Subject: Mapping drone for our hire fleet

Hello,

We hire out survey equipment to quarries, mines and land surveyors. We want a fixed-wing mapping drone for the fleet: a small electric aeroplane that flies parallel lines by itself and photographs the ground straight below. With our partner firms we would take 1,000 a year.

It must carry our standard camera for 90 minutes on one charge. The camera weighs 280 g. Its body is 110 x 65 x 35 mm, its lens is 55 mm across and 25 mm long, and it is triggered over micro USB. Our chargers are for 14.8 V lithium packs, and climbing out of pits calls for a 500 W drive. In gusts and dives it will see 100 km/h and 4 g, and it must stay under control. Our ground stations use 868 MHz for telemetry and 2.4 GHz for control.

There is never a runway. One person throws it by hand, so it may weigh 3 kg at most, ready to fly. It comes down on gravel or stubble, and neither camera nor drive may suffer. It flies on dry days, but in dust.

The span may be 2.2 m at most. Taken apart, no piece may be longer than 1.2 m, or it won't lie across our vans. Hirers put it together themselves, with nothing more than a screwdriver, and there should be no way to connect a wing wrongly. They are not gentle. A broken wing end should be changed on site, and a motor at our depot without cutting the airframe.

We need to buy it at 1,100 euros, without camera and battery. It will be built by a contract maker of light sports goods. Their moulds are plain two-part tools without moving side cores, and they have nobody who lays up laminates.

Please tell us what you would propose.

Regards,
Fleet purchasing

---

**What ninety minutes weigh**

I start with the energy, because the battery will be the heaviest single item. I choose a cruise of 13 m/s, which gives 13 × 5,400 s = 70 km of line in 90 minutes. I set myself a budget of 2,400 g, but the pieces and leads add up to about 2,690 g, so I use the higher figure for flight. That is 26.4 N, and 26.4 × 13 = 343 W of weight times speed. If lift-to-drag ratio times drive efficiency comes to 4.6, cruise takes 75 W. This is an estimate still to be flown.

Then 75 W × 1.5 h = 113 Wh. With a fifth held back I need 141 Wh. Four cells of 10 Ah give 148 Wh in 165 x 65 x 45 mm and 800 g. An 8 Ah pack would give 118 Wh and leave only 5 per cent.

A span of 1,950 mm gives about 0.48 m² of wing, so cruise needs a lift coefficient of 0.53. Going to the allowed 2.2 m would lengthen every bending lever by 13 per cent, and I don't need the area.

**No tail, and the propeller behind**

A conventional tail 0.7 m behind the wing would need about 0.09 m² of surface (0.5 × 0.48 × 0.25 / 0.7), on a boom that strikes gravel at every landing. I leave it out. A flying wing with a reflexed section, 2 degrees of washout and two elevons does the same work with two servos. The price is a narrow balance range: I estimate the centre of gravity only 10 mm ahead of the neutral point, and the battery is shifted to set it.

A propeller in the nose would meet the ground first and throw dust at the camera, so it goes behind. Its axis is 69 mm above the ground and its radius is 165 mm, so fixed blades would still strike. They fold aft instead: the speed controller brakes the motor and the blades swing back up to 95 degrees.

At 14.8 V, 500 W is 34 A. A fresh pack would raise that to about 41 A, under the 60 A of controller and connectors but past the motor's rating, so the autopilot has to be set to hold the drive to 500 W. The 650 rpm/V motor gives 0.0147 N m an ampere and is rated at 0.48 N m. I expect the 13-inch propeller to take 0.46 N m standing, at 8,100 rpm. That is 390 W, and an ideal disc of that size would turn it into no more than 32 N of thrust, or 40 N on a fresh pack without that limit, which the motor's own two 695 ball bearings carry (about 85 N each along the shaft). At 10,000 rpm each 8 g blade pulls with 0.008 × 1,047² × 0.074 = 650 N, so the pivots are class 12.9 bolts with plain shanks, in a yoke milled from 7075. The spinner's thread is left-handed, so a slip under power tightens it. A slip under braking would loosen it, so it is also set with threadlocker.

**An airframe for the price**

A laminated shell would be stiffer, but it needs hours of skilled lay-up per aircraft, a thousand times a year. Neither the price nor the maker allows that. I choose bead foam, steam-chest moulded in two-part tools, with bought carbon tubes for the bending. About 13 litres at 35 g a litre is 455 g.

The process sets the shapes. Every moulded hollow opens along the mould's draw, most of them with draft. Trailing edges stay about 3.5 mm blunt so that beads fill them. The wing mouldings are open from below for their tubes and leads, and separate covers close them. The elevon hinges' slots lie level, across the mould's draw, so they are sawn afterwards.

**Bending through four wing joints**

Joints at 210 mm alone would already meet the 1.2 m limit. I add a second pair at 410 mm, so that a broken wing end costs a 565 mm panel and not a 765 mm one. The price is two more joints, with their ribs and connectors.

At 4 g an outer panel lifts 22 N at the budget mass, and 25 N at 2,690 g, centred 630 mm out. The extension adds about 13 N. At the inner joint that makes 25 × 0.42 + 13 × 0.10 = 11.8 N m. One 12 x 10 mm carbon tube, 1,000 mm long, runs through body and extensions into both panels. Its section modulus is 88 mm³, so it sees 134 MPa there; further in, its sleeve and the body help it. A 10 x 8 mm tube would see 203 MPa and bend 1.8 times as far. An 8 mm rear tube on each side stops the wing from twisting about the main one.

The main tube ends 90 mm inside the panel, where a swept 10 x 8 mm spar takes over. If foam had to pass the load between them it would crush locally, so the panel's root rib and a second plywood rib 83 mm further out hold spar and joiners together. Even the whole root moment, 5.5 N m, gives the spar only 95 MPa.

All ribs are laser-cut, which needs no tool. Tabs with four M4 nylon screws keep the wings from sliding off. Keyed connectors in the ribs mate as each joint closes: one floats 0.6 mm each way behind a 1 mm funnel, so the tubes do the aligning.

**Elevons**

At 100 km/h I take 0.15 N m of air load on each elevon. A 10 mm servo arm and a 20 mm horn halve that to 0.075 N m, against the servo's 0.25 rated and 0.35 at stall. Away from neutral the arm's lever shortens faster than the horn's, so neutral is the worst place. Forty-five degrees of servo give 21 of elevon. A web of foam would be the cheapest hinge, but I don't know its life in hire use, so each elevon has four pinned nylon hinges. A carbon tube inside carries the horn's torque along it.

**The belly and what lies above it**

A 1 mm ABS skid runs along the middle of the belly. The camera looks through a 52 mm glass window that sits in a shallow cone, about 7 mm above the skid around it. Two finger holds, just under 80 mm apart, lie beside the balance point. The autopilot starts the motor only after it has felt the throw, so the blades are still as they pass the hand.

One large foam hatch opens the bay. At 100 km/h the full dynamic pressure on its 0.045 m² is 21 N, and four magnet pairs of about 8 N hold it. Air enters through it, passes the speed controller beside the camera, and leaves by two vents and through the motor.

The leads to the speed controller keep to the right of the bay, and the satellite receiver with its compass sits in the left wing root. The three motor leads pass the spinning can inside a duct in the motor's mount. A tie on the avionics tray keeps any pull off the battery leads' solder joints.

For assembly, everything with a buried lead goes in before the shells are glued. After that the motor comes out aft: propeller off, four plate screws out, and its plug undone under the hatch. The battery and the electronics in the bay come out through the hatch.

**Against the email**

- Camera of 280 g: met; the cradle is 111 x 66 mm inside, the lens opening 56 mm, 4 mm stay free below the lens, and the trigger plug fits.
- Lines by itself, photographs straight below: to be tested. The camera stands square to the chord, so its tilt in cruise has to be worked out and the cradle wedged to suit.
- 90 minutes: to be tested; it rests on the 75 W. The electronics add about 5 W, so at 75 W only 19 per cent stays in reserve; a full fifth needs a drive under 74 W.
- 14.8 V and 500 W: met as the motor's rating; standing, the propeller draws about 490 W at 14.8 V. On a fresh pack, full throttle would take the motor past its rated 0.48 N m and close to its 0.6 N m peak. The autopilot reads the pack's voltage and current from the power board, but isn't yet set to hold the drive to 500 W, which is 500 / 16.8 = 30 A from a fresh pack and about 34 A in the motor. This takes some thrust off the first climb. Long climbs are to be tested.
- 3 kg: met at about 2.69 kg, though 290 g over my own budget, and only with 35 g/litre beads. A grade of 140 g/litre would add 13 × 105 = 1,365 g and miss.
- Span: met, 1.95 m. Longest piece: met, the 1,000 mm tube.
- 4 g: the main tube has margin; alone at mid-body it would see about 240 MPa, and pultruded carbon bears about 600. The braided spar's strength must come from its maker; glued joints and foam are to be tested.
- Control at 100 km/h: missed. The servos suffice, but I estimate that wing twist leaves only about half the roll power, which is to be tested; the roll rate needed in gusts has to be worked out first, and the spar stiffened if it falls short. The small fins leave the aircraft only weakly stable in yaw; larger ones would help, at the cost of drag and breakage. An aircraft that swings out of control can hit someone, so before release the fins must be sized anew and enlarged. Their area, and their lever of now only about 130 mm behind the balance point, have to be worked out against the pod's own turning moment, and the 75 W checked with them; the model that follows still has the small ones.
- Throw, and landings on gravel: to be tested.
- Dust: to be tested. The motor is open for cooling, and dust will wear it. That stays open: an inlet filter, not in the model yet, has to be worked out with the cooling, and I must ask what motor life you need.
- Radio bands: met; range to be tested.
- Field assembly: met, with four screws and keyed plugs. On the wrong side a wing would be upside down, and its tab would miss the rib's slot.
- Wing end on site, motor at the depot: met.
- Price: not costed; moulds, parts and labour must be priced against the 1,100 euros before release. Two-part foam moulds, bought tubes and laser-cut ribs serve it.
- Two-part tools and no lay-up: met; the carbon and glass-fibre tubes are bought.
- 1,000 a year: the moulded pieces suit it; the maker's output is to be tested.

design.py (build123d, millimetres) builds the pieces and their assembly, and ends with product, the parts list, where each made piece names the folder of its shop programs. Its other words: bodies: what moves as one, the first standing still; joins: how the copies of a body hold; joints: a tree, each at 0 in the pose drawn; stops: copies that meet at the end of a range; loops: pins that close a linkage; cables: drawn only; order: each copy with the way it comes from, and how far; show: about six seconds of the product at work; yearly: how many are made in a year; spec: the ratings, loads, sizes and flows of such a product; drives: what moves each axis; tools: tool points with their payload; balances: it walks, flies, swims or balances. Part 1 of 3:

FILE: design.py
"""Fixed-wing mapping drone: a foam flying wing with a pusher propeller and two elevons.

Airframe pieces are drawn in the aircraft's frame: x along the right wing, y toward the nose,
the origin on the chord plane, midway between the wing tips.
"""

import math
from functools import cache

from build123d import *


# ---------------------------------------------------------------- general
DATUM_Z = 69  # chord plane above the floor
DRAFT = 2  # degrees, on pockets in foam
GLUE = 0.1  # bond line
PLY = 3
FOAM_DENSITY = 0.035  # g/cm3, of moulded EPO beads
FOAM_EDGE = 3.5  # blunt trailing edges, so that the beads fill them

# ---------------------------------------------------------------- wing
HALF_SPAN = 975
INNER_JOINT, OUTER_JOINT = 210, 410
LEADING_EDGE = [(40, 440), (80, 422), (95, 399), (111, 383), (130, 373), (165, 360), (INNER_JOINT, 345), (245, 341),
                (280, 343), (315, 348), (350, 353), (385, 352), (OUTER_JOINT, 346), (440, 334), (620, 262), (782, 192),
                (845, 163), (875, 146), (905, 124), (932, 98), (957, 61), (HALF_SPAN, 8)]  # x, y
TRAILING_EDGE = [(40, 66), (120, 60), (165, 55), (230, 48), (295, 50), (360, 53), (OUTER_JOINT, 50), (HALF_SPAN, 0)]
ROOT_SWELL = [(40, 1.4), (80, 1.3), (111, 1.1), (165, 1), (HALF_SPAN, 1)]  # x, thickness factor: the blend into the pod
WASHOUT = [(40, 0), (OUTER_JOINT, 0), (845, 2), (HALF_SPAN, 2)]  # x, degrees nose down
# Reflexed section, 11% thick: station, upper and lower side in per cent of the chord
AIRFOIL = [(0, 0, 0), (1.2, 1.9, -1.5), (5, 3.9, -2.8), (12, 5.7, -3.7), (22, 6.7, -4.2), (35, 6.6, -4.3),
           (50, 5.4, -3.8), (65, 3.5, -2.9), (80, 1.6, -1.8), (92, 0.5, -0.7), (100, 0, 0)]
EDGE_STRIP = [(51, 40), (220, 40), (220, 122), (78, 122)]
STUB_STATIONS = (40, 60, 80, 95, 111, 130, 150, 170, 190, INNER_JOINT - PLY)
EXTENSION_STATIONS = (INNER_JOINT + PLY, 240, 268, 296, 324, 352, 380, OUTER_JOINT - PLY)
PANEL_STATIONS = (OUTER_JOINT + PLY, 450, 500, 560, 620, 680, 735, 782, 818, 848, 876, 902, 924, 942, 957, 968, HALF_SPAN)

# Tubes, leads and retainers inside the wing
MAIN_Y, MAIN_D, MAIN_BORE, MAIN_LENGTH = 255, 12, 10, 1000
SLEEVE_D, SLEEVE_BORE, SLEEVE_END = 14, 12.2, MAIN_LENGTH / 2
REAR_Y, REAR_D, REAR_BORE, REAR_OUT = 150, 8, 6, 105  # glued in the extension, it stands this far out of both its ribs
REAR_SLEEVE_D, REAR_SLEEVE_BORE, REAR_SLEEVE_LENGTH = 10, 8.2, 110  # they guide it from the joint ribs on, in body and panel
SPAR_D, SPAR_BORE, SPAR_ROOT, SPAR_LENGTH = 10, 8, (411.5, 214.5), 430  # it starts in the panel's root rib
SPAR_SWEEP, SPAR_DROOP = 16, 0.2  # it sinks with the washout, and so stays in the middle of the section
TIE_X, TIE_ENDS = 493, [(REAR_Y - 9, 7.4), (MAIN_Y + 11, 10.4)]  # the rib that ties the spar to both joiners: y, half height
LEAD_Y, LEAD_W, LEAD_DEPTH, LEAD_END = 234, 12, 3, 530  # cable channel, half in each moulding
# The wing connectors mate as a joint shuts. Each half has a flange, shut in between its rib and a shoulder in the foam:
# the plug fills the rib's window and is glued to the rib, the socket floats in the same window
WING_SOCKET, WING_FLANGE, WING_FLOAT, WING_END_PLAY = (6, 11, 16), (18, 20, 1.5), 0.6, 0.4  # height, width, length
WING_FUNNEL, WING_NOSE_LEAD = 1, 0.4
WING_WINDOW = [size + 2 * WING_FLOAT for size in WING_SOCKET[:2]]
TONGUE_Y, TONGUE_W, TONGUE_IN, TONGUE_OUT = 178, 20, 32, 48  # reach inboard and outboard of a joint
TONGUE_PLAY = 0.5
RETAINER_IN, RETAINER_HOLE, RETAINER_WELL = 22, 5, 11
NUT_PLATE = (28, 30)
T_NUT_BARREL, T_NUT_FLANGE = 5.4, 14
EXTENSION_COVER = [(200, 136), (420, 136), (420, 274), (200, 274)]
PANEL_COVER = [(400, 136), (528, 136), (536, 168), (830, 84), (835, 103), (523, 192), (532, 248), (510, 272), (400, 272)]

# ---------------------------------------------------------------- elevon and its linkage
HINGE_IN, HINGE_OUT = Vector(452, 116, 0), Vector(845, 51, 0)
HINGE_GAP, ELEVON_END_GAP, HINGE_BEVEL, HINGE_LAND = 2.4, 2, 8, 3
HINGE_FIRST, HINGE_PITCH, HINGES = 35, 105, 4  # pinned hinges, from the elevon's inner end
LEAF, KNUCKLE_D, HINGE_PIN = (16, 11, 0.9), 2.2, 1  # width, reach from the pin, thickness
LEAF_SAW_D, LEAF_SLOT, LEAF_SLOT_DEPTH = 32, 1, 13.4  # sawn after moulding; the depth counts from the pin
TORQUE_D, TORQUE_BORE, TORQUE_FROM, TORQUE_LENGTH, TORQUE_AT = 5, 4, 15, 350, (-7.5, -3)  # tube in the elevon, under the leaves
LINK_STATION = 117  # along the hinge, to the servo arm
SLOT = (8, 24)  # the arm's upper end swings in it
SERVO_AHEAD, SERVO_UP = 103, -6  # output axis from the hinge
SERVO = (30, 29, 13)  # height, length, width
SERVO_FACE, SERVO_OFFSET = 5, 8  # case top from the arm; case middle ahead of the output
SERVO_LUGS, SERVO_LUG_T, SERVO_LUG_AT = 40, 2, 7
SPLINE_D, SERVO_TRAVEL = 5.8, 45  # 25-tooth spline
SERVO_COVER, SERVO_COVER_R, SERVO_COVER_AT = (42, 50, 1), 4, (-36.5, 12)
PLUG_BAY, SERVO_LEAD_ROOM = ((-41.5, 11), (14, 42)), ((-52, 27), (24, 10))  # middle and size, inboard of the case
ARM_ROOM, ROD_TROUGH, ROD_TROUGH_Z = (14, 34), ((0, -30), (10, 36)), -3.5
ARM, ARM_T, HORN, HORN_T, HORN_ROOT_T = 10, 2, 20, 2, 3.2
ROD_D, ROD_LENGTH, ROD_THREAD = 2, 82, 14
CLEVIS_LENGTH, CLEVIS_THROAT, CLEVIS_H, CLEVIS_W = 20, 9, 5, 4.4
# Plain ground pins, tight in the clevises, run in the eyes of horn and arm: 0.06 mm in all, or 0.17 degrees of elevon
EYE_D, PIN_PLAY, PIN_GRIP, PIN_HEAD, PIN_LENGTH = 2, 0.03, 0.02, (3.5, 0.8), 5.8
CLIP_GROOVE, CLIP_D, CLIP_T, CLIP_PLAY = 1.5, 4, 0.4, 0.05  # DIN 6799
HORN_BASE, HORN_AT, HORN_TILT, HORN_HUB = (26, 26, 1.6), (-17, -5.3), 5, (8, 12)  # the hub is glued on the torque tube
# The guard over the linkage: y from the hinge, and z, of its seat and of its floor, which runs lower than the horn
GUARD_SEAT, GUARD_FLOOR = [(140, -12.5), (85, -12.5), (8, -7.5)], [(137, -11.5), (116, -20.5), (8, -24)]
GUARD_W, GUARD_CHANNEL, GUARD_DRAFT, GUARD_R, GUARD_T = 30, 15, 8, 3, 0.8

# ---------------------------------------------------------------- fins
FIN_X = 190
FIN_ROWS = [(20, 258, -9, 20), (38, 221, -8, 18), (58, 180, -6, 16), (78, 138, -3, 13), (96, 98, 0, 11),
            (108, 68, 2, 9), (116, 42, 4, 7), (120, 22, 6, 5)]  # z, leading edge, trailing edge, thickness
FIN_FOIL = [(0, 0), (2, 36), (10, 72), (28, 98), (55, 90), (80, 55), (100, 0)]  # per cent of chord and of thickness
FIN_SEAT = [(262, 17), (95, 3), (95, -7)]  # y, z: floor of the groove, then the notch in the trailing edge
FIN_KEEL = [(50, -13), (8, -30), (-15, -30)]

# ---------------------------------------------------------------- pod
TAIL_Y, NOSE_SEAM, NOSE_Y = 30, 522, 571
POD_WIDEST_Y, TAIL_R, NOSE_FLAT = 285, 41, 0.1
# Half width, height above and depth below the chord plane; each with the fullness of its line fore and aft (2 is an ellipse)
POD = [(95, 2.1, 1.8), (78, 2.5, 1.7), (68, 3.5, 2.8)]  # heights and depths
POD_FULLNESS = (2.2, 2.7)  # of the widest section, above and below
POD_STATIONS, NOSE_STATIONS = 13, 7
NOSE_SPIGOT_D, NOSE_SPIGOT, NOSE_HOLLOW_D, NOSE_HOLLOW = 56, 12, 38, 28
BAY = [(36, 62), (56, 115), (70, 190), (74, 260), (74, 335), (66, 420), (52, 480), (40, 508)]  # right side
BAY_FLOOR, BAY_ROOF, BAY_SLOPE = -34, 30, 10
NOSE_KEY, SEAT_DEPTH, SEAT_PLAY = (12, 4), 3, 0.3  # the seats of tray and cradle are sunk into the bay's floor
PEGS, PEG_D, PEG_H, PEG_DRAFT = [(92, 190), (88, 368)], 14, 6, 10  # they locate the shells on each other
SKID, SKID_Y, SKID_T = (76, 380), 265, 1  # under the point of touch-down up to 12 degrees nose up
GRIP, GRIP_ROOF = ((51.5, 267), (24, 70)), -44  # finger holds for the throw, each side of the centre of gravity
PORT_Z, PORT_FLOOR_D, PORT_RAMP, PORT_HOLE, WINDOW_D, WINDOW_T = -60, 56, 30, 44, 52, 2  # the camera's window lies on the skid's port, inside

HATCH, HATCH_CORNER = [(37, 107), (66, 305), (35, 511)], 30  # the arc of its right side
HATCH_OPENING = [(35, 129), (45, 171), (55, 225), (59, 262), (59, 320), (53, 400), (36, 490)]
HATCH_LEDGE, HATCH_RIM, HATCH_RIM_W, HATCH_WALL, HATCH_PLAY = 40, 5, 8, 20, 0.3
MAGNET_D, MAGNET_T, MAGNETS = 8, 2, [(-21, 120), (21, 120), (-12, 500), (12, 500)]  # about 8 N a pair
SCOOP, SCOOP_SLOPE, SCOOP_LIP = (22, 20), 20, 12  # a fingertip goes down behind the hatch and under its edge
INLET, INLET_RAMP = [(-26, 157), (26, 157), (1, 246), (-1, 246)], ((246, 75), (157, 53))  # outline; y, z of the ramp
INLET_THROAT = 9  # height of the opening under its lip
VENT, VENT_RAMP = [(11, 303), (35, 313), (37, 353), (16, 370)], ((300, 73), (372, 60))  # the right one
VENT_MOUTH = [(15, 358), (36.5, 342), (37, 353), (16, 370)]

# Bays in the wing roots: middle, size, height of the cover's ledge
ROOT_BAYS = {"left": ((-139, 211), (50, 72), 9), "right": ((139, 240), (44, 90), 11)}
ROOT_LEDGE, ROOT_FLOOR, ROOT_COVER_GRIP = 4, -5, 0.6  # the covers are pressed in, and lifted by a nail for service
NAIL_NOTCH, NAIL_REBATE = (16, 14), (14, 7, 1.5)  # behind each cover, and under its edge
SEAM_W, SEAM_DEPTH = 1.5, 1  # moulded lines on the wing roots
ROOT_SEAM, BAY_SEAM = [(100, 205), (100, 400)], ((139, 233), (58, 128))
AERIAL_SEAMS = [[(x, 297), (x, 385)] for x in (127, 162)]
COVER_SEAM = ((139, 201), (40, 40))  # a square on the left cover
GPS, GPS_AT, GPS_SCREWS = (38, 38, 8.5), (-138, 272, 13), 31
BUTTON_AT, BUTTON_D, LAMP_AT, LAMP_D, BUTTON_TOP = (131, 273), 8, (147, 273), 6, 23
SIGNAL_Y = 273  # channel from the GPS and from the right root bay to the pod
NOSE_CHANNEL = [(60, 330), (172, 302)]  # hoses on the right, aerial lead on the left
AERIAL_ROOM = ((-183, 316), (36, 42))
HOSE_ROOM = [(144, 310), (144, 301), (162, 290), (162, 267), (201, 267), (201, 302), (176, 302)]  # for a loop of slack
PITOT_X, PITOT_D, PITOT_TIP, PITOT_LENGTH, PITOT_CONE, PITOT_COLLAR = 191, 3, 384, 38, 8, 3  # length to the collar's back
# The probe's foot plugs into a sleeve on two O-rings, and draws out forward with both hoses
PITOT_FOOT, PITOT_SLEEVE, NIPPLE_D, NIPPLE_LENGTH, NIPPLE_X = (8, 20), 45, 2, 5, 1.7
PITOT_RING, PITOT_RINGS, PITOT_GROOVE = (6.5, 1), (5, 16), (6.6, 1.4)  # bore and cord, squeezed by 20%
AERIAL = [(139, 276, 0), (131, 386, 0)]  # the receiver's whisker, from its bay out through the leading edge
ANTENNA_X, ANTENNA_MOUNT, ANTENNA_ROOT, ANTENNA_WALL = -183, (22, 17, 44), 334, 2
SMA_D, SMA_PITCH, SMA_OUT, ANTENNA_D, ANTENNA_LENGTH = 6.35, 0.706, 12, 10, 16  # SMA, 1/4-36

# ---------------------------------------------------------------- propeller drive
MOUNT_Y, MOUNT_FACE, MOUNT_FACE_R, MOUNT_WALL = 13, 3, 33, 2
MOUNT_TUBE_R, MOUNT_TAB_R, MOUNT_END, RIM_LAND = 29.5, 35, 50, 1
BOSS_R, BOSS_D, BOSS_LENGTH, INSERT_D, INSERT_LENGTH = 23, 8, 7, 4, 5  # four M3 inserts carry the motor plate
PLATE_D, PLATE_T, PLATE_BORE, PLATE_PLAY = 54, 2, 9, 0.1
PLATE_VENT_D, BYPASS_D, BYPASS_R, BYPASS_ANGLE = 8, 6, 21, 14  # over the motor's own vents, and round its can
MOTOR_D, MOTOR_LENGTH, MOTOR_BASE, MOTOR_STACK, SHAFT_D, SHAFT_OUT = 35, 48, 7, 26, 5, 20
MOTOR_VENT_D, MOTOR_VENT_R = 7, 13
MOTOR_HOLES = [(9.5, 0), (-9.5, 0), (0, 12.5), (0, -12.5)]  # M3 on the 19 by 25 cross of 35 mm outrunners
MOTOR_LEADS_R, MOTOR_BEARINGS = 23, (-4, 5 - MOTOR_LENGTH)  # two 695 bearings
PHASE_D, PHASE_PITCH = 3, 3.5
# A duct in the mount walls the phase leads off from the can, to 8 mm past its end; they are pressed in through a slit in its side
DUCT_FROM, DUCT_TO, DUCT_W, DUCT_ROOF, DUCT_FLOOR_R, DUCT_SLIT = 24, 72, 13, -19, 26.8, 2
PHASE_CLIP, PHASE_CLIP_AT, PHASE_CLIP_T = (16, 12), (41, 122), 1.2  # it keeps their slack ahead of it, under the hatch
# The propeller's pieces are drawn along z, which points aft from the collet's front face
HUB_Y, PROP_ANGLE = 10, 18
COLLET_D, COLLET_LAND, COLLET_CONE, STEM_D, STEM_PITCH = 11, 1, 7.5, 8, 1.25
COLLET_BORE_DEPTH, COLLET_DRILL_DEPTH, COLLET_SLIT, COLLET_SLIT_DEPTH = 14.5, 15.2, 0.8, 13
# The propeller turns clockwise seen from behind, so the stem's thread is left-handed: any slip tightens the spinner
RELIEF_FROM, RELIEF_D, THREAD_FROM, COLLET_LENGTH = 16, 6.3, 18.5, 29
DRIVER_FROM, DRIVER_SHOULDER, DRIVER_TO, DRIVER_D, DRIVER_END_D, STEM_HOLE = 1.5, 6, 18.5, 32, 29, 8.1
DRIVER_SEAT_END = COLLET_CONE - (STEM_HOLE - STEM_D) * (COLLET_CONE - COLLET_LAND) / (COLLET_D - STEM_D)
YOKE_FROM, YOKE_TO, YOKE_LENGTH, YOKE_W, YOKE_CORNER = 8, 19, 56, 14.2, 2
DRIVER_SLOT = YOKE_W + 0.1
PIVOT_R, PIVOT_Z, PIVOT_D, PIVOT_HOLE, FORK_W, FORK_CORNER = 22, 14, 3, 3.1, 8.2, 1.7
HEEL_PLAY, OPEN_LAND = 0.3, 3  # round the blade's heel; the land at the fork's mouth that stops the open blade
FORK_RELIEF_D, FORK_RELIEF_IN = 3, 0.8  # drilled corners clear the root's edges
PIVOT_LENGTH, PIVOT_PLAIN = 20, 13  # the blade turns on the plain shank
BLADE_ROOT, BLADE_SHANK, BLADE_FOLD, PROP_PITCH = 8, 10, 95, 165  # 8 mm root of folding blades
FORK_FROM, FORK_FLOOR = PIVOT_R - BLADE_ROOT / 2 - HEEL_PLAY, PIVOT_Z - BLADE_ROOT / 2 - HEEL_PLAY
FORK_RELIEFS = [(FORK_FROM + FORK_RELIEF_IN, way * (FORK_W / 2 - FORK_RELIEF_IN)) for way in (-1, 1)]
BLADE = [(30, 7, 6), (38, 13, 5), (50, 21, 4), (72, 26, 3.2), (100, 24, 2.4), (128, 18, 1.7), (152, 11, 1.1), (165, 4, 0.6)]  # radius, chord, thickness
SPINNER_D, SPINNER_TIP, SPINNER_NOSE_R, SPINNER_ARC = 28, 55, 3, 80
SPINNER_THREAD, SPINNER_CORE, SPINNER_DRILL, TOMMY_D, TOMMY_Z = 12, 6.8, 15, 4, 41

# ---------------------------------------------------------------- equipment in the pod
TRAY = [(56, 262), (56, 420), (36, 495)]  # right side
GUTTER, GUTTER_DEPTH = ((0, 364), (82, 204)), 5  # under the tray, for straps and screw heads
BATTERY, BATTERY_Y, BATTERY_PAD = (65, 165, 45), 408, (50, 60, 2)
STRAP_T, BATTERY_STRAP_W, BATTERY_STRAPS = 1.5, 20, (358, 448)
CAMERA, CAMERA_R, CAMERA_Y, LENS_D, LENS_HOLE, LENS_LENGTH = (65, 110, 35), 4, 189, 55, 56, 25
CAMERA_STRAP_W, CAMERA_STRAPS = 15, (147, 231)
CRADLE_WALL, CRADLE_HEIGHT, CRADLE_PLAY, CAMERA_PAD_T = 2, 20, 0.5, 3
STACK_Y, STACK_HOLES, SPACER, POST, POST_STUD = 290, (60, 36), 10, 18, 6
BOARD, BOARD_R = (108, 46, 1.6), 3
XT60_AT, BATTERY_PADS, BOARD_SOCKETS = (47, -12), [(39, 16), (49, 16)], [(-47, 10), (-47, -10)]  # on the board
AVIONICS_TRAY = (82, 52)
BATTERY_LEAD_D, CABLE_TIE = 4, (3.6, 1.1)  # 12 AWG; the tie's width and thickness
TIE_EAR, TIE_EAR_Y, TIE_NECK_Y = (16, 30), 28, 35  # an ear of the avionics tray: both battery leads are tied under its neck
TIE_EAR_X = (BATTERY_PADS[0][0] + BATTERY_PADS[1][0]) / 2
AUTOPILOT, DAMPER, DAMPER_R, DAMPERS = (82, 50, 16), (14, 14, 4), 2, [(-33, 0), (33, 0), (0, -17), (0, 17)]
SIGNAL_PORTS = {"gps": (-33, -16), "buzzer": (-33, -6), "power": (-33, 4), "modem": (-33, 14),
                "arming": (33, -16), "receiver": (33, -6), "airspeed": (33, 14)}
SERVO_PORTS = {"rail": (-18, -18), "left": (-12, -18), "camera": (-6, -18), "esc": (6, -18), "right": (12, -18)}
SIGNAL_PLUG, SIGNAL_SEAT = (8.8, 4.2, 5.7), 4  # JST GH, six ways
SERVO_PLUG, SERVO_SEAT, SERVO_SOCKET = (2.6, 8, 14), 8, (5, 10, 16)  # three ways at 2.54 mm
XT60, XT60_PITCH, XT60_SEAT, XT60_HOLE, WIRE_HOLE = (8.2, 15.6, 16), 7.2, 7, 4.5, 3.75
CORE_D = 1.2  # of a servo lead, 24 AWG
PLUG_GRIP = 0.02  # a socket is this much tighter than its plug
ESC, ESC_AT = (12, 56, 32), (44.5, 189, -39)  # on edge beside the camera, in the air that flows from the inlet to the vents
MR60, MR60_PITCH, MR60_SEAT, MR60_Y = (8, 20.5, 16), 6, 7, 16  # keyed three-way motor plug, on top of the speed controller
PLUG_PAD, PLUG_PAD_Y = (16, 16, 2), 15  # hook-and-loop, on top of the battery: its plug is lifted out on its leads to be pulled
CAMERA_PLUG, CAMERA_PLUG_NOSE, CAMERA_PLUG_AT = (6, 11, 12), (2, 7, 5), (-27.5, 11)  # micro USB
AERIAL_PLUG, AERIAL_PIN, AERIAL_PLUG_Y = (4, 8, 4), (2.4, 3), -17  # angled MMCX, on top of the modem
MODEM, MODEM_AT = (10, 50, 26), (-49, 385)
AIRSPEED, AIRSPEED_AT = (16, 24, 12), (46, 395)
RECEIVER, RECEIVER_AT = (30, 22, 8), (139, 214)
BUZZER_D, BUZZER_T, BUZZER_AT = 30, 6, (-139, 200)
TRAY_TOP = BAY_FLOOR + PLY
BOARD_Z = TRAY_TOP + SPACER
BOARD_TOP = BOARD_Z + BOARD[2]
AVIONICS_Z = BOARD_TOP + POST
AUTOPILOT_Z = AVIONICS_Z + PLY + DAMPER[2]
BATTERY_Z = TRAY_TOP + BATTERY_PAD[2]
CAMERA_Z = BAY_FLOOR + CRADLE_WALL + CAMERA_PAD_T
BATTERY_TOP = BATTERY_Z + BATTERY[2]
STACK = [(i * STACK_HOLES[0] / 2, j * STACK_HOLES[1] / 2) for i in (-1, 1) for j in (-1, 1)]


# ================================================================ shapes that several pieces share
ON_BASE = (Align.CENTER, Align.CENTER, Align.MIN)
HANGING = (Align.CENTER, Align.CENTER, Align.MAX)


def curve(table, at, column=1):
    """A column's value at `at`, on a smooth curve through the table's rows that never overshoots them."""
    xs, ys = [row[0] for row in table], [row[column] for row in table]
    steps = [b - a for a, b in zip(xs, xs[1:])]
    rates = [(b - a) / h for a, b, h in zip(ys, ys[1:], steps)]
    slopes = [rates[0], *(2 * p * q / (p + q) if p * q > 0 else 0 for p, q in zip(rates, rates[1:])), rates[-1]]
    k = max(0, min(sum(x <= at for x in xs), len(steps)) - 1)
    h, t = steps[k], (at - xs[k]) / steps[k]
    return ((1 + 2 * t) * (1 - t) ** 2 * ys[k] + t * (1 - t) ** 2 * h * slopes[k]
            + t * t * (3 - 2 * t) * ys[k + 1] + t * t * (t - 1) * h * slopes[k + 1])


def closed(*edges):
    """The face inside curves that follow each other, shut by a straight line."""
    return Face(Wire([*edges, Edge.make_line(edges[-1] @ 1, edges[0] @ 0)]))


def foil_edge(upper, lower, table):
    """One spline from the trailing edge over the nose and back."""
    roots = [math.sqrt(row[0]) for row in table]
    return Edge.make_spline([*upper[::-1], *lower[1:]], parameters=[*(-r for r in roots[::-1]), *roots[1:]])


def wing_points(x, side):
    """The upper (1) or lower (-1) side of the wing's section at x, from the leading edge aft."""
    front, back = curve(LEADING_EDGE, x), curve(TRAILING_EDGE, x)
    chord, swell, twist = front - back, curve(ROOT_SWELL, x), math.tan(math.radians(curve(WASHOUT, x)))
    points = []
    for station, upper, lower in AIRFOIL:
        s = station / 100
        z = (upper if side > 0 else lower) * swell * chord / 100 + side * math.sqrt(s) * FOAM_EDGE / 2
        points.append(Vector(x, front - s * chord, z - (1 - s) * chord * twist))
    return points


def wing_edge(x):
    return foil_edge(wing_points(x, 1), wing_points(x, -1), AIRFOIL)


def pod_stations(y0, y1, count):
    """Stations that close up toward both ends of the pod, where it curves most."""
    reach = NOSE_Y - POD_WIDEST_Y
    first, last = (math.asin((y - POD_WIDEST_Y) / reach) for y in (y0, y1))
    return [POD_WIDEST_Y + reach * math.sin(first + (last - first) * k / (count - 1)) for k in range(count)]


def pod_edge(y, side, grow=0):
    """The upper (1) or lower (-1) outline of the pod's section at y."""
    ahead = y > POD_WIDEST_Y
    s = (y - POD_WIDEST_Y) / ((NOSE_Y if ahead else TAIL_Y) - POD_WIDEST_Y)
    half, above, below = (size * math.sqrt(1 - s ** fore if ahead else 1 - (1 - (TAIL_R / size) ** 2) * s ** aft) for size, fore, aft in POD)
    high, full = above if side > 0 else below, 2 + (POD_FULLNESS[side < 0] - 2) * (1 - s ** 4)
    half, high, step = half + grow, side * (high + grow), math.pi / 12
    points = []
    for k in range(13):
        c, s = math.cos(k * step), abs(math.sin(k * step))
        r = (abs(c) ** full + s ** full) ** (-1 / full)
        points.append(Vector(side * half * r * c, y, high * r * s))
    ends = [Vector(0, 0, high * step), Vector(0, 0, -high * step)]
    return Edge.make_spline(points, ends, parameters=list(range(13)), scale=False)


@cache
def pod_skin(side, grow=0):
    """The upper or lower half of the pod, from the motor mount to the nose cap."""
    with BuildPart() as pod:
        loft([closed(pod_edge(y, side, grow)) for y in pod_stations(TAIL_Y, NOSE_SEAM, POD_STATIONS)])
    return pod.part


@cache
def wing_skin(stations):
    with BuildPart() as wing:
        loft([closed(wing_edge(x)) for x in stations])
    return wing.part


def edge_strip():
    """The stubs' thin trailing edges belong wholly to the upper shell"""
    return drafted(plan(EDGE_STRIP), -15)


@cache
def body_skin(side):
    """Pod and both wing stubs, as far as they belong to the upper (1) or the lower (-1) shell."""
    with BuildPart() as lower:
        Box(600, 1000, 50, align=HANGING)
        if side > 0:
            add(edge_strip(), mode=Mode.SUBTRACT)
    with BuildPart() as stub:
        add(wing_skin(STUB_STATIONS))
        add(lower.part, mode=Mode.SUBTRACT if side > 0 else Mode.INTERSECT)
    with BuildPart() as body:
        add([pod_skin(side), *both([stub.part])])
    return body.part


def plan(points, radius=0, z=0, both_sides=False, inset=0):
    """A level outline with rounded corners; both_sides mirrors a right side to the left."""
    if both_sides:
        points = [*points, *((-x, y) for x, y in points[::-1])]
    if sum(a[0] * b[1] - a[1] * b[0] for a, b in zip(points, [*points[1:], points[0]])) < 0:
        points = points[::-1]
    with BuildSketch(Plane.XY.offset(z)) as outline:
        Polygon(*points, align=None)
        if radius:
            fillet(outline.vertices(), radius)
        if inset:
            offset(amount=-inset)
    return outline.sketch


def hatch_seam(inset=0):
    """Two arcs and two straight ends, on the hatch's ledge."""
    right, left = HATCH, [(-x, y) for x, y in HATCH[::-1]]
    with BuildSketch(Plane.XY.offset(HATCH_LEDGE)) as outline:
        with BuildLine():
            for side, other in ((right, left), (left, right)):
                ThreePointArc(*side)
                Line(side[-1], other[0])
        make_face()
        fillet(outline.vertices(), HATCH_CORNER)
        if inset:
            offset(amount=-inset)
    return outline.sketch


def patch(middle, size, radius=3, z=0, turn=0):
    """A level rectangle with rounded corners."""
    with BuildSketch(Plane.XY.offset(z)) as outline:
        with Locations(middle):
            RectangleRounded(*size, radius, rotation=turn)
    return outline.sketch


def disc(middle, d, z=0):
    with BuildSketch(Plane.XY.offset(z)) as outline:
        with Locations(middle):
            Circle(d / 2)
    return outline.sketch


def track(start, end, width):
    """The outline of a straight channel between two points."""
    run = Vector(end) - Vector(start)
    return patch(Vector(start) + run / 2, (run.length + width, width), width / 2 - 0.5, turn=math.degrees(math.atan2(run.Y, run.X)))


def drafted(outline, depth, draft=DRAFT):
    """An outline drawn up (depth > 0) or down, narrowing by the draft; a negative draft widens it."""
    face = outline.face()
    if (face.normal_at().Z > 0) != (depth > 0):
        face = -face
    with BuildPart() as prism:
        extrude(face, abs(depth), taper=draft)
    return prism.part


def rod(start, way, length, d):
    with BuildPart() as bar:
        with BuildSketch(Plane(start, z_dir=way)):
            Circle(d / 2)
        extrude(amount=length)
    return bar.part


def profile_bar(points, x0, x1):
    """A side view (y, z) drawn from x0 to x1."""
    with BuildPart() as bar:
        with BuildSketch(Plane.YZ.offset(x0)):
            Polygon(*points, align=None)
        extrude(amount=x1 - x0, dir=(1, 0, 0))
    return bar.part


def both(shapes):
    """Shapes of the right side, and their mirror images."""
    return [*shapes, *(shape.mirror(Plane.YZ) for shape in shapes)]


def mirrored(part):
    with BuildPart() as other:
        add(part)
        mirror(about=Plane.YZ, mode=Mode.REPLACE)
    return other.part


# Frames on the right wing: x along the hinge, y forward, at the servo arm's station
HINGE_WAY = (HINGE_OUT - HINGE_IN).normalized()
HINGE_LENGTH = (HINGE_OUT - HINGE_IN).length
HINGE = Plane(HINGE_IN + HINGE_WAY * LINK_STATION, HINGE_WAY, HINGE_WAY.cross(Vector(0, 0, 1).cross(HINGE_WAY))).location
HINGE_PLACES = [HINGE * Pos(HINGE_FIRST + k * HINGE_PITCH - LINK_STATION, 0, 0) for k in range(HINGES)]
TORQUE_FRAME = HINGE * Pos(TORQUE_FROM - LINK_STATION, *TORQUE_AT)
SERVO_AXIS = HINGE * Pos(0, SERVO_AHEAD, SERVO_UP)
# Arm and horn lean forward alike, so that the rod stands square to both at neutral
LINK_BASE = math.hypot(SERVO_AHEAD, SERVO_UP)
LINK_LEAN = math.degrees(math.asin((HORN - ARM) / LINK_BASE) + math.atan2(SERVO_UP, SERVO_AHEAD))
LINK_LENGTH = math.sqrt(LINK_BASE ** 2 - (HORN - ARM) ** 2)
ARM_FRAME = SERVO_AXIS * Rot(LINK_LEAN, 0, 0)
ROD_FRAME = ARM_FRAME * Pos(0, 0, -ARM)
CLEVIS_FRAME = ROD_FRAME * Pos(0, -LINK_LENGTH, 0)
HORN_FRAME = HINGE * Pos(0, *HORN_AT) * Rot(-HORN_TILT, 0, 0)
SPAR_FRAME = Pos(*SPAR_ROOT) * Rot(0, 0, -SPAR_SWEEP) * Rot(0, SPAR_DROOP, 0)
SPAR_WAY = Plane(SPAR_FRAME).x_dir


def spar_at(x):
    """Where (y, z) the spar's axis crosses a station."""
    point = SPAR_FRAME.position + SPAR_WAY * (x - SPAR_ROOT[0]) / SPAR_WAY.X
    return point.Y, point.Z


def tie_outline(grow=0):
    """Side view (y, z) of the tie rib."""
    (back, low), (front, high) = TIE_ENDS
    return [(back - grow, -low - grow), (front + grow, -high - grow), (front + grow, high + grow), (back - grow, low + grow)]


# ================================================================ foam mouldings
# Each is a skin less the hollows that the two halves of its mould form.
def main_seat(x0, x1):
    """Of the main sleeve, between two stations"""
    return rod((x0, MAIN_Y, 0), (1, 0, 0), x1 - x0, SLEEVE_D + 2 * GLUE)


def rear_sleeve_seat(joint, way):
    """Inboard (-1) or outboard (1) of a joint"""
    return rod((joint, REAR_Y, 0), (way, 0, 0), PLY + REAR_SLEEVE_LENGTH + 2 * GLUE, REAR_SLEEVE_D + 2 * GLUE)


def tube_groove(d, length, side, deep):
    """For a tube along x: round above (1) or below (-1) it, and open to the other side."""
    r, flare = d / 2 + GLUE, deep * math.tan(math.radians(DRAFT))
    with BuildPart() as groove:
        with BuildSketch(Plane.YZ.offset(-0.5)):
            with BuildLine():
                ThreePointArc((r, 0), (0, side * r), (-r, 0))
                Polyline((-r, 0), (-r - flare, -side * deep), (r + flare, -side * deep), (r, 0))
            make_face()
        extrude(amount=length + 1, dir=(1, 0, 0))
    return groove.part


def connector_hollows(joint, side):
    """On both sides of a joint: the pocket of a connector's flange, and the room of its body"""
    (high, wide, thick), room = WING_FLANGE, WING_FLOAT + 2 * GLUE
    return [drafted(patch((joint, LEAD_Y), (2 * (PLY + thick + WING_END_PLAY), wide + 2 * room), 0.5), side * (high / 2 + room), 1),
            drafted(patch((joint, LEAD_Y), (2 * (WING_SOCKET[2] + 2), WING_WINDOW[1] + 1), 1), side * (WING_SOCKET[0] / 2 + room))]


def lead_channel(x0, x1, side):
    return drafted(track((x0, LEAD_Y), (x1, LEAD_Y), LEAD_W), side * LEAD_DEPTH)


def tongue_pocket(joint, play=0):
    """For the retaining tongue: glued outboard of a joint, sliding with play inboard of it"""
    size = (TONGUE_IN + TONGUE_OUT + 1 + 2 * play, TONGUE_W + 0.6 + 2 * play)
    return drafted(patch((joint + (TONGUE_OUT - TONGUE_IN) / 2, TONGUE_Y), size), -PLY - play)


def retainer_hollows(joint, side):
    """Above the chord plane the nut plate's pocket; below it the tongue's, and the well of the screw"""
    at = (joint - RETAINER_IN, TONGUE_Y)
    if side > 0:
        return [drafted(patch(at, (NUT_PLATE[0] + 0.6, NUT_PLATE[1] + 0.6)), PLY), drafted(disc(at, T_NUT_FLANGE + 2), 2 * PLY)]
    return [tongue_pocket(joint, TONGUE_PLAY), drafted(disc(at, RETAINER_WELL), -20)]


def fin_section(z, front, back, thickness, grow=0):
    def flank(way):
        return [Vector(way * (share * (thickness - FOAM_EDGE * math.sqrt(s / 100)) / 200 + (FOAM_EDGE / 2 + grow) * math.sqrt(s / 100)),
                       front + grow - s / 100 * (front - back + 2 * grow), z) for s, share in FIN_FOIL]
    return closed(foil_edge(flank(1), flank(-1), FIN_FOIL))


def fin_foot(grow=0, top=FIN_ROWS[0][0]):
    """The fin below its first row: it sits in a groove and passes through the trailing edge."""
    side_view = [(FIN_SEAT[0][0], top), *((y + grow * (k > 0), z) for k, (y, z) in enumerate(FIN_SEAT)), *FIN_KEEL, (FIN_KEEL[-1][0], top)]
    with BuildPart() as foot:
        extrude(fin_section(top, *FIN_ROWS[0][1:], grow), top - FIN_KEEL[-1][1] + 5, dir=(0, 0, -1))
        add(profile_bar(side_view, -20, 20), mode=Mode.INTERSECT)
    return foot.part


def fin_grooves():
    return both([fin_foot(0.4, 40).moved(Pos(FIN_X, 0, 0))])


def antenna_notch(side):
    wide, _, long = ANTENNA_MOUNT
    return drafted(patch((ANTENNA_X, ANTENNA_ROOT + long / 2), (wide + 2 * GLUE, long), 0.5, -side), side * 20, -1)


def mount_seat():
    """The bore in the tail that takes the motor mount's tube, and the slots for its tabs"""
    with BuildPart() as seat:
        with BuildSketch():
            Polygon((0, TAIL_Y - 2), (MOUNT_TUBE_R + GLUE, TAIL_Y - 2), (MOUNT_TUBE_R + GLUE, BAY[0][1] + 12), (0, BAY[0][1] + 12), align=None)
        revolve(axis=Axis.Y)
        with Locations((0, (TAIL_Y + MOUNT_END) / 2 - 0.5, 0)):
            Box(2 * MOUNT_TAB_R + 1, MOUNT_END - TAIL_Y + 2, MOUNT_WALL + 2 * GLUE)
    return seat.part


def body_channels(side):
    """What is sunk into both shells alike from their glue faces"""
    deep = side * LEAD_DEPTH
    each_side = [rear_sleeve_seat(INNER_JOINT, -1), lead_channel(60, INNER_JOINT, side), *retainer_hollows(INNER_JOINT, side),
                 drafted(track((60, SIGNAL_Y), (-GPS_AT[0], SIGNAL_Y), LEAD_W), deep),
                 drafted(track(*NOSE_CHANNEL, LEAD_W), deep), *connector_hollows(INNER_JOINT, side)]
    return [*both(each_side), mount_seat(), main_seat(-INNER_JOINT, INNER_JOINT),
            drafted(patch(*AERIAL_ROOM, 8), deep), drafted(plan(HOSE_ROOM, 4), deep),
            rod((0, NOSE_SEAM + 2, 0), (0, -1, 0), 26, NOSE_SPIGOT_D + 2 * GLUE),
            rod((PITOT_X, PITOT_TIP, 0), (0, -1, 0), PITOT_LENGTH + PITOT_SLEEVE, REAR_SLEEVE_D + 2 * GLUE),
            rod((ANTENNA_X, ANTENNA_ROOT + 2, 0), (0, -1, 0), 15, 2 * LEAD_DEPTH - 1),
            rod(AERIAL[0], Vector(AERIAL[1]) - Vector(AERIAL[0]), math.dist(*AERIAL), 3)]


def root_grooves(frame, lines=()):
    """Fine grooves that follow the top of the right wing root: round a rectangle, and along straight lines."""
    middle, size = frame
    with BuildPart() as cut:
        with BuildSketch(Plane.XY.offset(2 * SEAM_DEPTH)):
            add(patch(middle, size, 6))
            add(patch(middle, [s - 2 * SEAM_W for s in size], 6 - SEAM_W), mode=Mode.SUBTRACT)
            for (x, y0), (_, y1) in lines:
                with Locations((x, (y0 + y1) / 2)):
                    Rectangle(SEAM_W, y1 - y0 + 2 * SEAM_W)
        extrude(amount=30)
        add(wing_skin(STUB_STATIONS).moved(Pos(0, 0, -SEAM_DEPTH)), mode=Mode.SUBTRACT)
    return cut.part


def root_seams():
    """Along the pod, round the bays, and on each side of the receiver's whisker."""
    return [root_grooves(BAY_SEAM, [ROOT_SEAM, *AERIAL_SEAMS]), mirrored(root_grooves(BAY_SEAM, [ROOT_SEAM]))]


def pegs(play=0):
    """On the lower shell's glue face; with play, their sockets in the upper shell"""
    return both([drafted(disc(at, PEG_D + 2 * play, -1), PEG_H + 1 + 3 * play, PEG_DRAFT) for at in PEGS])


@cache
def upper_shell_hollows():
    """Formed from outside, and from the glue face."""
    outside = [*fin_grooves(), antenna_notch(1), *root_seams(),
               drafted(patch((0, HATCH[0][1]), SCOOP, 9, HATCH_LEDGE), 30, -SCOOP_SLOPE),
               *(drafted(patch((x, y - size[1] / 2 - 2), NAIL_NOTCH, 5, ledge), 15, -SCOOP_SLOPE) for (x, y), size, ledge in ROOT_BAYS.values()),
               drafted(hatch_seam(), 50, -1),
               drafted(plan(HATCH_OPENING, 12, HATCH_LEDGE + 1, both_sides=True), BAY_ROOF - HATCH_LEDGE - 3, 1),
               drafted(patch(GPS_AT[:2], (GPS[0] + 1, GPS[1] + 1), 4, GPS_AT[2]), 20, -DRAFT),
               *(drafted(disc(at, MAGNET_D + 2 * GLUE, HATCH_LEDGE - MAGNET_T), 5, -1) for at in MAGNETS),
               *(drafted(patch(at, size, 5, ledge), 20, -1) for at, size, ledge in ROOT_BAYS.values())]
    inside = [drafted(plan(BAY, 14, both_sides=True), BAY_ROOF, BAY_SLOPE), *body_channels(1), *pegs(SEAT_PLAY),
              drafted(disc((GPS_AT[0], SIGNAL_Y), LEAD_W - 2), GPS_AT[2] + 1),
              *(drafted(patch(at, [s - 2 * ROOT_LEDGE for s in size]), ledge + 1) for at, size, ledge in ROOT_BAYS.values())]
    return outside, inside


def make_upper_shell():
    outside, inside = upper_shell_hollows()
    with BuildPart() as shell:
        add(body_skin(1))
        add(inside, mode=Mode.SUBTRACT)
        for hollow in outside:
            add(hollow, mode=Mode.SUBTRACT)
    return shell.part


def camera_port(less=0):
    """The shallow cone in the belly that keeps the window off the ground; its ramp rides over stones"""
    r, z, deep = PORT_FLOOR_D / 2 - less * math.tan(math.radians(PORT_RAMP / 2)), PORT_Z - less, 15
    return turned((0, z), (r, z), (r + deep / math.tan(math.radians(PORT_RAMP)), z - deep), (0, z - deep)).moved(Pos(0, CAMERA_Y, 0))


@cache
def lower_shell_blank():
    with BuildPart() as blank:
        add([body_skin(-1), *pegs()])
    return blank.part


@cache
def lower_shell_hollows():
    """Formed from outside, and from the glue face"""
    floor, (key_w, key_h) = BAY_FLOOR + SEAT_DEPTH, NOSE_KEY
    seats = [plan(TRAY, 8, BAY_FLOOR, both_sides=True, inset=-SEAT_PLAY),
             patch((0, CAMERA_Y), [s + 2 * (CRADLE_PLAY + CRADLE_WALL + SEAT_PLAY) for s in CAMERA[:2]], CAMERA_R + CRADLE_WALL, BAY_FLOOR),
             patch(ESC_AT[:2], [s + 2 * SEAT_PLAY for s in ESC[:2]], 1, ESC_AT[2])]
    inside = [drafted(plan(BAY, 14, both_sides=True), floor, BAY_SLOPE), *body_channels(-1), *both([edge_strip()]),
              *(drafted(seat, 10, -DRAFT) for seat in seats),
              drafted(patch(*GUTTER, 6, BAY_FLOOR + 1), -GUTTER_DEPTH - 1),
              drafted(disc((0, CAMERA_Y), LENS_D + 6, BAY_FLOOR + 1), PORT_Z - BAY_FLOOR - 2, 8),
              drafted(patch((0, NOSE_SEAM - NOSE_SPIGOT / 2 + 1), (key_w + 2.6, NOSE_SPIGOT + 6), 1.5), -NOSE_SPIGOT_D / 2 - key_h - SEAT_PLAY),
              *(drafted(patch((0, y), (CAMERA[0] + 12, CAMERA_STRAP_W + 4), 3, floor + 1), -SEAT_DEPTH - 4) for y in CAMERA_STRAPS),
              *(drafted(patch(at, [s - 2 * ROOT_LEDGE for s in size]), ROOT_FLOOR) for at, size, _ in ROOT_BAYS.values())]
    return [antenna_notch(-1), camera_port(), *both([drafted(patch(*GRIP, 10, GRIP_ROOF), -30, -3)])], inside


def make_lower_shell():
    outside, inside = lower_shell_hollows()
    with BuildPart() as shell:
        add(lower_shell_blank())
        add(inside, mode=Mode.SUBTRACT)
        add(outside, mode=Mode.SUBTRACT)
    return shell.part


def make_nose_cap():
    with BuildPart() as cap:
        loft([Face(Wire([pod_edge(y, 1), pod_edge(y, -1)])) for y in pod_stations(NOSE_SEAM, NOSE_Y - NOSE_FLAT, NOSE_STATIONS)])
        with BuildSketch(Plane.XZ.offset(-NOSE_SEAM)):
            Circle(NOSE_SPIGOT_D / 2)
            with Locations((0, -NOSE_SPIGOT_D / 2)):
                Rectangle(NOSE_KEY[0], 2 * NOSE_KEY[1])
        extrude(amount=NOSE_SPIGOT, taper=1)
        with BuildSketch(Plane.XZ.offset(NOSE_SPIGOT - NOSE_SEAM)):
            Circle(NOSE_HOLLOW_D / 2)
        extrude(amount=-NOSE_SPIGOT - NOSE_HOLLOW, taper=10, mode=Mode.SUBTRACT)
    return cap.part


def ramp(outline, floor):
    """A flush duct: its outline, sunk down to a sloping floor."""
    (y0, z0), (y1, z1) = sorted(floor)
    rise = (z1 - z0) / (y1 - y0) * 10
    with BuildPart() as duct:
        add(drafted(plan(outline, 0.6, min(z0, z1) - 3), 35, -DRAFT))
        add(profile_bar([(y0 - 10, z0 - rise), (y1 + 10, z1 + rise), (y1 + 10, 110), (y0 - 10, 110)], -50, 50), mode=Mode.INTERSECT)
    return duct.part


@cache
def hatch_blank():
    """The pod's crown inside the hatch's seam, with the rim that locates it."""
    with BuildPart() as blank:
        add(pod_skin(1))
        add(drafted(hatch_seam(HATCH_PLAY), 45, 1), mode=Mode.INTERSECT)
        add(drafted(plan(HATCH_OPENING, 12, HATCH_LEDGE, both_sides=True, inset=HATCH_PLAY), -HATCH_RIM))
    return blank.part


@cache
def hatch_hollows():
    """Formed from above, and from below."""
    with BuildPart() as room:
        add(drafted(plan(HATCH_OPENING, 12, HATCH_LEDGE - HATCH_RIM - 2, both_sides=True, inset=HATCH_RIM_W), 40))
        add(pod_skin(1, -HATCH_WALL), mode=Mode.INTERSECT)
    lip_y, lip_z = INLET_RAMP[1]
    throat = drafted(patch((0, lip_y - 7), (42, 16), 2, HATCH_LEDGE), lip_z + INLET_THROAT - HATCH_LEDGE)
    outside = [ramp(INLET, INLET_RAMP), *both([ramp(VENT, VENT_RAMP), drafted(plan(VENT_MOUTH, 0.6, HATCH_LEDGE), 45, -DRAFT)])]
    lip = drafted(patch((0, HATCH[0][1]), SCOOP, 4, HATCH_LEDGE + SCOOP_LIP), -SCOOP_LIP - 2, -DRAFT)
    return outside, [room.part, throat, lip, *(drafted(disc(at, MAGNET_D + 2 * GLUE, HATCH_LEDGE + MAGNET_T), -5, -1) for at in MAGNETS)]


def make_hatch():
    outside, inside = hatch_hollows()
    with BuildPart() as hatch:
        add(hatch_blank())
        for hollow in inside + outside:
            add(hollow, mode=Mode.SUBTRACT)
    return hatch.part


def nail_rebate(which):
    """Under the aft edge of a root cover, drawn on the right wing"""
    (x, y), size, ledge = ROOT_BAYS[which]
    return drafted(patch((abs(x), y - size[1] / 2), NAIL_REBATE[:2], 2, ledge + NAIL_REBATE[2]), -4, -DRAFT)


def root_cover(which):
    (x, y), size, ledge = ROOT_BAYS[which]
    with BuildPart() as cover:
        add(wing_skin(STUB_STATIONS))
        add(drafted(patch((abs(x), y), [s + ROOT_COVER_GRIP for s in size], 5, ledge), 20, 1), mode=Mode.INTERSECT)
        add(nail_rebate(which), mode=Mode.SUBTRACT)
    return cover.part


def make_root_cover_left():
    with BuildPart() as cover:
        add(root_cover("left"))
        add(root_grooves(COVER_SEAM), mode=Mode.SUBTRACT)
    return mirrored(cover.part)


def make_root_cover_right():
    with BuildPart() as cover:
        add(root_cover("right"))
        for at, d in ((BUTTON_AT, BUTTON_D), (LAMP_AT, LAMP_D)):
            add(drafted(disc(at, d + 2 * GLUE, ROOT_BAYS["right"][2]), 20, -1), mode=Mode.SUBTRACT)
    return cover.part


def extension_channels(side):
    rear = rod((INNER_JOINT, REAR_Y, 0), (1, 0, 0), OUTER_JOINT - INNER_JOINT, REAR_D + 2 * GLUE)
    return [main_seat(INNER_JOINT, OUTER_JOINT), rear, lead_channel(INNER_JOINT, OUTER_JOINT, side), *retainer_hollows(OUTER_JOINT, side),
            *connector_hollows(INNER_JOINT, side), *connector_hollows(OUTER_JOINT, side)]


def extension_hollows():
    """Formed from below"""
    return [drafted(plan(EXTENSION_COVER, 4), -25, -1), *extension_channels(1)]


@cache
def make_extension_right():
    with BuildPart() as extension:
        add(wing_skin(EXTENSION_STATIONS))
        add(extension_hollows(), mode=Mode.SUBTRACT)
    return extension.part


def make_extension_left():
    return mirrored(make_extension_right())


def cover_blank(stations, outline):
    """The wing's underside within an outline, up to the chord plane."""
    with BuildPart() as blank:
        add(wing_skin(stations))
        add(drafted(plan(outline, 4, inset=GLUE), -25, 1), mode=Mode.INTERSECT)
    return blank.part


def extension_cover_hollows():
    return [*extension_channels(-1), tongue_pocket(INNER_JOINT)]


@cache
def make_extension_cover_right():
    with BuildPart() as cover:
        add(cover_blank(EXTENSION_STATIONS, EXTENSION_COVER))
        add(extension_cover_hollows(), mode=Mode.SUBTRACT)
    return cover.part


def make_extension_cover_left():
    return mirrored(make_extension_cover_right())

def elevon_room(way):
    """All behind the hinge's bevels: the wing's cut-out (1) or the elevon itself (-1)."""
    face, land, lean = way * HINGE_GAP / 2, HINGE_LAND / 2, way * 20 * math.tan(math.radians(HINGE_BEVEL))
    side_view = [(face + lean, -land - 20), (face, -land), (face, land), (face + lean, land + 20), (-120, land + 20), (-120, -land - 20)]
    with BuildPart() as room:
        add(profile_bar(side_view, -LINK_STATION - 30, HINGE_LENGTH).moved(HINGE))
        with Locations(((HINGE_IN.X + HINGE_OUT.X) / 2, 0, 0)):
            Box(HINGE_OUT.X - HINGE_IN.X + way * ELEVON_END_GAP, 400, 100, mode=Mode.INTERSECT)
    return room.part


def leaf_saw_places(way):
    """Where the saw stands when it has cut a hinge's slot in the panel (1) or in the elevon (-1)."""
    return [place * Pos(0, way * (LEAF_SLOT_DEPTH - LEAF_SAW_D / 2), -LEAF_SLOT / 2) for place in HINGE_PLACES]


def leaf_slots(way):
    return [rod(place.position, (0, 0, 1), LEAF_SLOT, LEAF_SAW_D) for place in leaf_saw_places(way)]


def tie_slot(side):
    (back, _), (front, high) = TIE_ENDS
    with BuildPart() as slot:
        add(drafted(patch((TIE_X + PLY / 2, (back + front) / 2), (PLY + 0.5, front - back + 1), 0.5), side * (high + 1), 1))
        add(profile_bar(tie_outline(2 * GLUE), TIE_X - PLY, TIE_X + 2 * PLY), mode=Mode.INTERSECT)
    return slot.part


def panel_channels(side):
    return [main_seat(OUTER_JOINT, SLEEVE_END + 2 * GLUE), rear_sleeve_seat(OUTER_JOINT, 1), tube_groove(SPAR_D, SPAR_LENGTH, side, 3).moved(SPAR_FRAME),
            lead_channel(OUTER_JOINT, LEAD_END - side * LEAD_W / 2, side), *connector_hollows(OUTER_JOINT, side), tie_slot(side)]


def servo_pocket():
    """Hollows for the case, its lugs, the arm, the plug, the lead and the cover"""
    high, long, wide = SERVO
    middle = (-SERVO_FACE - high / 2, SERVO_OFFSET)
    hollows = [drafted(patch(middle, (high + 0.4, long + 0.4), 0.5, wide / 2), -25, -1),
               drafted(patch((-SERVO_FACE - SERVO_LUG_AT, SERVO_OFFSET), (SERVO_LUG_T + 1, SERVO_LUGS + 1), 0.5, wide / 2), -25, -1),
               *(drafted(patch(*room, 2, wide / 2), -25, -1) for room in (((0, 0), ARM_ROOM), PLUG_BAY, SERVO_LEAD_ROOM)),
               drafted(patch(Vector(SERVO_COVER_AT) + (2, 0), (SERVO_COVER[0] + 6, SERVO_COVER[1] + 1), 3, -wide / 2), -10)]
    return [hollow.moved(SERVO_AXIS) for hollow in hollows]


def guard_seat(reach=0):
    """Side view (y, z) of the guard's seat, drawn on by `reach` at both ends."""
    (front, level), knee, (back, z) = GUARD_SEAT
    return [(front + reach, level), knee, (back - reach, z + reach * (z - level) / (knee[0] - back))]


def linkage_hollows():
    """The guard's seat and the trough for the front clevis; they cross the spar's cover"""
    front, aft = guard_seat(2)[0], guard_seat(8)[1:]
    seat = profile_bar([front, *aft, (aft[-1][0], -20), (front[0], -20)], -GUARD_W / 2 - 0.5, GUARD_W / 2 + 0.5)
    return [seat.moved(HINGE), drafted(patch(*ROD_TROUGH, 3, ROD_TROUGH_Z), -10, -DRAFT).moved(SERVO_AXIS)]


@cache
def panel_hollows():
    """Formed from above, and from below; the elevon's cut-out is formed from both sides."""
    slot = drafted(patch((0, 0), SLOT, 1, SERVO[2] / 2 - 1), 25, -1).moved(SERVO_AXIS)
    return [slot], [drafted(plan(PANEL_COVER, 4), -25, -1), *panel_channels(1), *servo_pocket(), *linkage_hollows()]


@cache
def make_panel_right():
    above, below = panel_hollows()
    with BuildPart() as panel:
        add(wing_skin(PANEL_STATIONS))
        add(below, mode=Mode.SUBTRACT)
        add([*above, elevon_room(1)], mode=Mode.SUBTRACT)
        add(leaf_slots(1), mode=Mode.SUBTRACT)
    return panel.part


def make_panel_left():
    return mirrored(make_panel_right())


def spar_cover_hollows():
    return [*panel_channels(-1), tongue_pocket(OUTER_JOINT)]


@cache
def make_spar_cover_right():
    with BuildPart() as cover:
        add(cover_blank(PANEL_STATIONS, PANEL_COVER))
        add(spar_cover_hollows(), mode=Mode.SUBTRACT)
        add(linkage_hollows(), mode=Mode.SUBTRACT)
    return cover.part


def make_spar_cover_left():
    return mirrored(make_spar_cover_right())


@cache
def elevon_blank():
    with BuildPart() as blank:
        add(wing_skin(PANEL_STATIONS))
        add(elevon_room(-1), mode=Mode.INTERSECT)
    return blank.part


def elevon_hollows():
    """Formed from below: the torque tube's groove, and the seats of the horn's foot and hub"""
    hub_d, hub_length = HORN_HUB
    seat = drafted(patch((0, 2), (HORN_BASE[0] + 2, HORN_BASE[1] + 6), 2), -5, -DRAFT)
    hub = drafted(patch((0, TORQUE_AT[0] + 2), (hub_length + 0.4, hub_d + 4.6), 0.5, TORQUE_AT[1] + hub_d / 2 + GLUE), -12, -DRAFT)
    return [tube_groove(TORQUE_D, TORQUE_LENGTH, 1, 8).moved(TORQUE_FRAME), seat.moved(HORN_FRAME), hub.moved(HINGE)]


@cache
def make_elevon_right():
    with BuildPart() as elevon:
        add(elevon_blank())
        add(elevon_hollows(), mode=Mode.SUBTRACT)
        add(leaf_slots(-1), mode=Mode.SUBTRACT)
    return elevon.part


def make_elevon_left():
    return mirrored(make_elevon_right())


def make_fin():
    with BuildPart() as fin:
        loft([fin_section(*row) for row in FIN_ROWS])
        add(fin_foot())
    return fin.part


def belly(grow=0):
    """The pod's underside with the camera's port"""
    with BuildPart() as underside:
        add(pod_skin(-1, grow))
        add(camera_port(grow), mode=Mode.SUBTRACT)
    return underside.part


def make_skid():
    """A thin shoe under the belly; it lines the camera's port"""
    with BuildPart() as skid:
        add(belly(SKID_T))
        with Locations((0, SKID_Y, BAY_FLOOR)):
            Box(*SKID, 40, align=HANGING, mode=Mode.INTERSECT)
        add(belly(), mode=Mode.SUBTRACT)
        add(rod((0, CAMERA_Y, PORT_Z + 1), (0, 0, -1), SKID_T + 2, PORT_HOLE), mode=Mode.SUBTRACT)
    return skid.part


def guard_form(grow=0, reach=10):
    """The shape that the guard is drawn over, reaching past its edges: the seat, and a keel with a ramp at its nose"""
    seat, lean = [(y, z - grow) for y, z in guard_seat(reach)], math.tan(math.radians(GUARD_DRAFT))
    nose, knee, (back, low) = GUARD_FLOOR
    floor = [nose, knee, (back - reach, low + reach * (low - knee[1]) / (knee[0] - back))]

    def section(y, z):
        half, high = GUARD_CHANNEL / 2 + grow, -2 - z + grow
        with BuildSketch(Plane.XZ.offset(-y)) as outline:
            Polygon((-half, z - grow), (half, z - grow), (half + high * lean, -2), (-half - high * lean, -2), align=None)
            fillet(outline.vertices().group_by(Axis.Y)[0], GUARD_R + grow)
        return outline.sketch
    with BuildPart() as form:
        loft([section(y, z) for y, z in floor], ruled=True)
        add(profile_bar([*seat, (seat[-1][0], 0), (seat[0][0], 0)], -GUARD_W / 2 - reach, GUARD_W / 2 + reach))
    return form.part


def make_linkage_guard():
    """A skid over servo arm and pushrod, open toward the horn"""
    front, back = GUARD_SEAT[0][0], GUARD_SEAT[-1][0]
    with BuildPart() as guard:
        add(guard_form(GUARD_T))
        with Locations((0, (front + back) / 2, 0)):
            Box(GUARD_W, front - back, 80, mode=Mode.INTERSECT)
        add(guard_form(), mode=Mode.SUBTRACT)
    return guard.part


# ================================================================ plywood and cut sheet
def rib_holes(x, window, rear_d, spar):
    """For the main sleeve, the rear joiner or its sleeve, the lead or its connector, and the spar, in a rib whose middle is at x."""
    with BuildSketch() as holes:
        with Locations((MAIN_Y, 0)):
            Circle(SLEEVE_D / 2 + GLUE)
        with Locations((REAR_Y, 0)):
            Circle(rear_d / 2 + GLUE)
        with Locations((LEAD_Y, 0)):
            Rectangle(*window)
        if spar:
            with Locations(spar_at(x)):
                SlotOverall((SPAR_D + 2 * GLUE - PLY * SPAR_WAY.Y) / SPAR_WAY.X, SPAR_D + 2 * GLUE)
    return holes.sketch


def rib(joint):
    """Facing of a wing joint, drawn flat: x is the aircraft's y, y its z"""
    skin = wing_edge(joint)
    shares = (0, 0.1, 0.2, 0.3, 0.38, 0.44, 0.475, 0.492)
    shares = [*shares, *(1 - s for s in shares[::-1])]
    flat = lambda share: ((skin @ share).Y, (skin @ share).Z)
    with BuildPart() as plate:
        with BuildSketch():
            with BuildLine():
                for a, b in zip(shares, shares[1:]):
                    ThreePointArc(flat(a), flat((a + b) / 2), flat(b))
                Line(flat(1), flat(0))
            make_face()
            add(rib_holes(joint + PLY / 2, WING_WINDOW[::-1], REAR_D + GLUE, joint == OUTER_JOINT), mode=Mode.SUBTRACT)
            with Locations((TONGUE_Y, -PLY / 2)):
                Rectangle(TONGUE_W + 2 * TONGUE_PLAY, PLY + TONGUE_PLAY, mode=Mode.SUBTRACT)
        extrude(amount=PLY, dir=(0, 0, 1))
    return plate.part


def make_inner_rib():
    return rib(INNER_JOINT)


def make_outer_rib():
    return rib(OUTER_JOINT)


def make_tie_rib():
    """With the root rib it hands the spar's bending to the two joiners, from tube to tube; drawn flat"""
    with BuildPart() as plate:
        with BuildSketch():
            add(plan(tie_outline(), 5))
            add(rib_holes(TIE_X + PLY / 2, (LEAD_W, 2 * LEAD_DEPTH), REAR_SLEEVE_D, True), mode=Mode.SUBTRACT)
        extrude(amount=PLY)
    return plate.part


def make_tongue():
    """Its origin lies on the joint"""
    with BuildPart() as tongue:
        with BuildSketch():
            with Locations(((TONGUE_OUT - TONGUE_IN) / 2, 0)):
                RectangleRounded(TONGUE_IN + TONGUE_OUT, TONGUE_W, 5)
            with Locations((-RETAINER_IN, 0)):
                Circle(RETAINER_HOLE / 2, mode=Mode.SUBTRACT)
        extrude(amount=PLY)
    return tongue.part
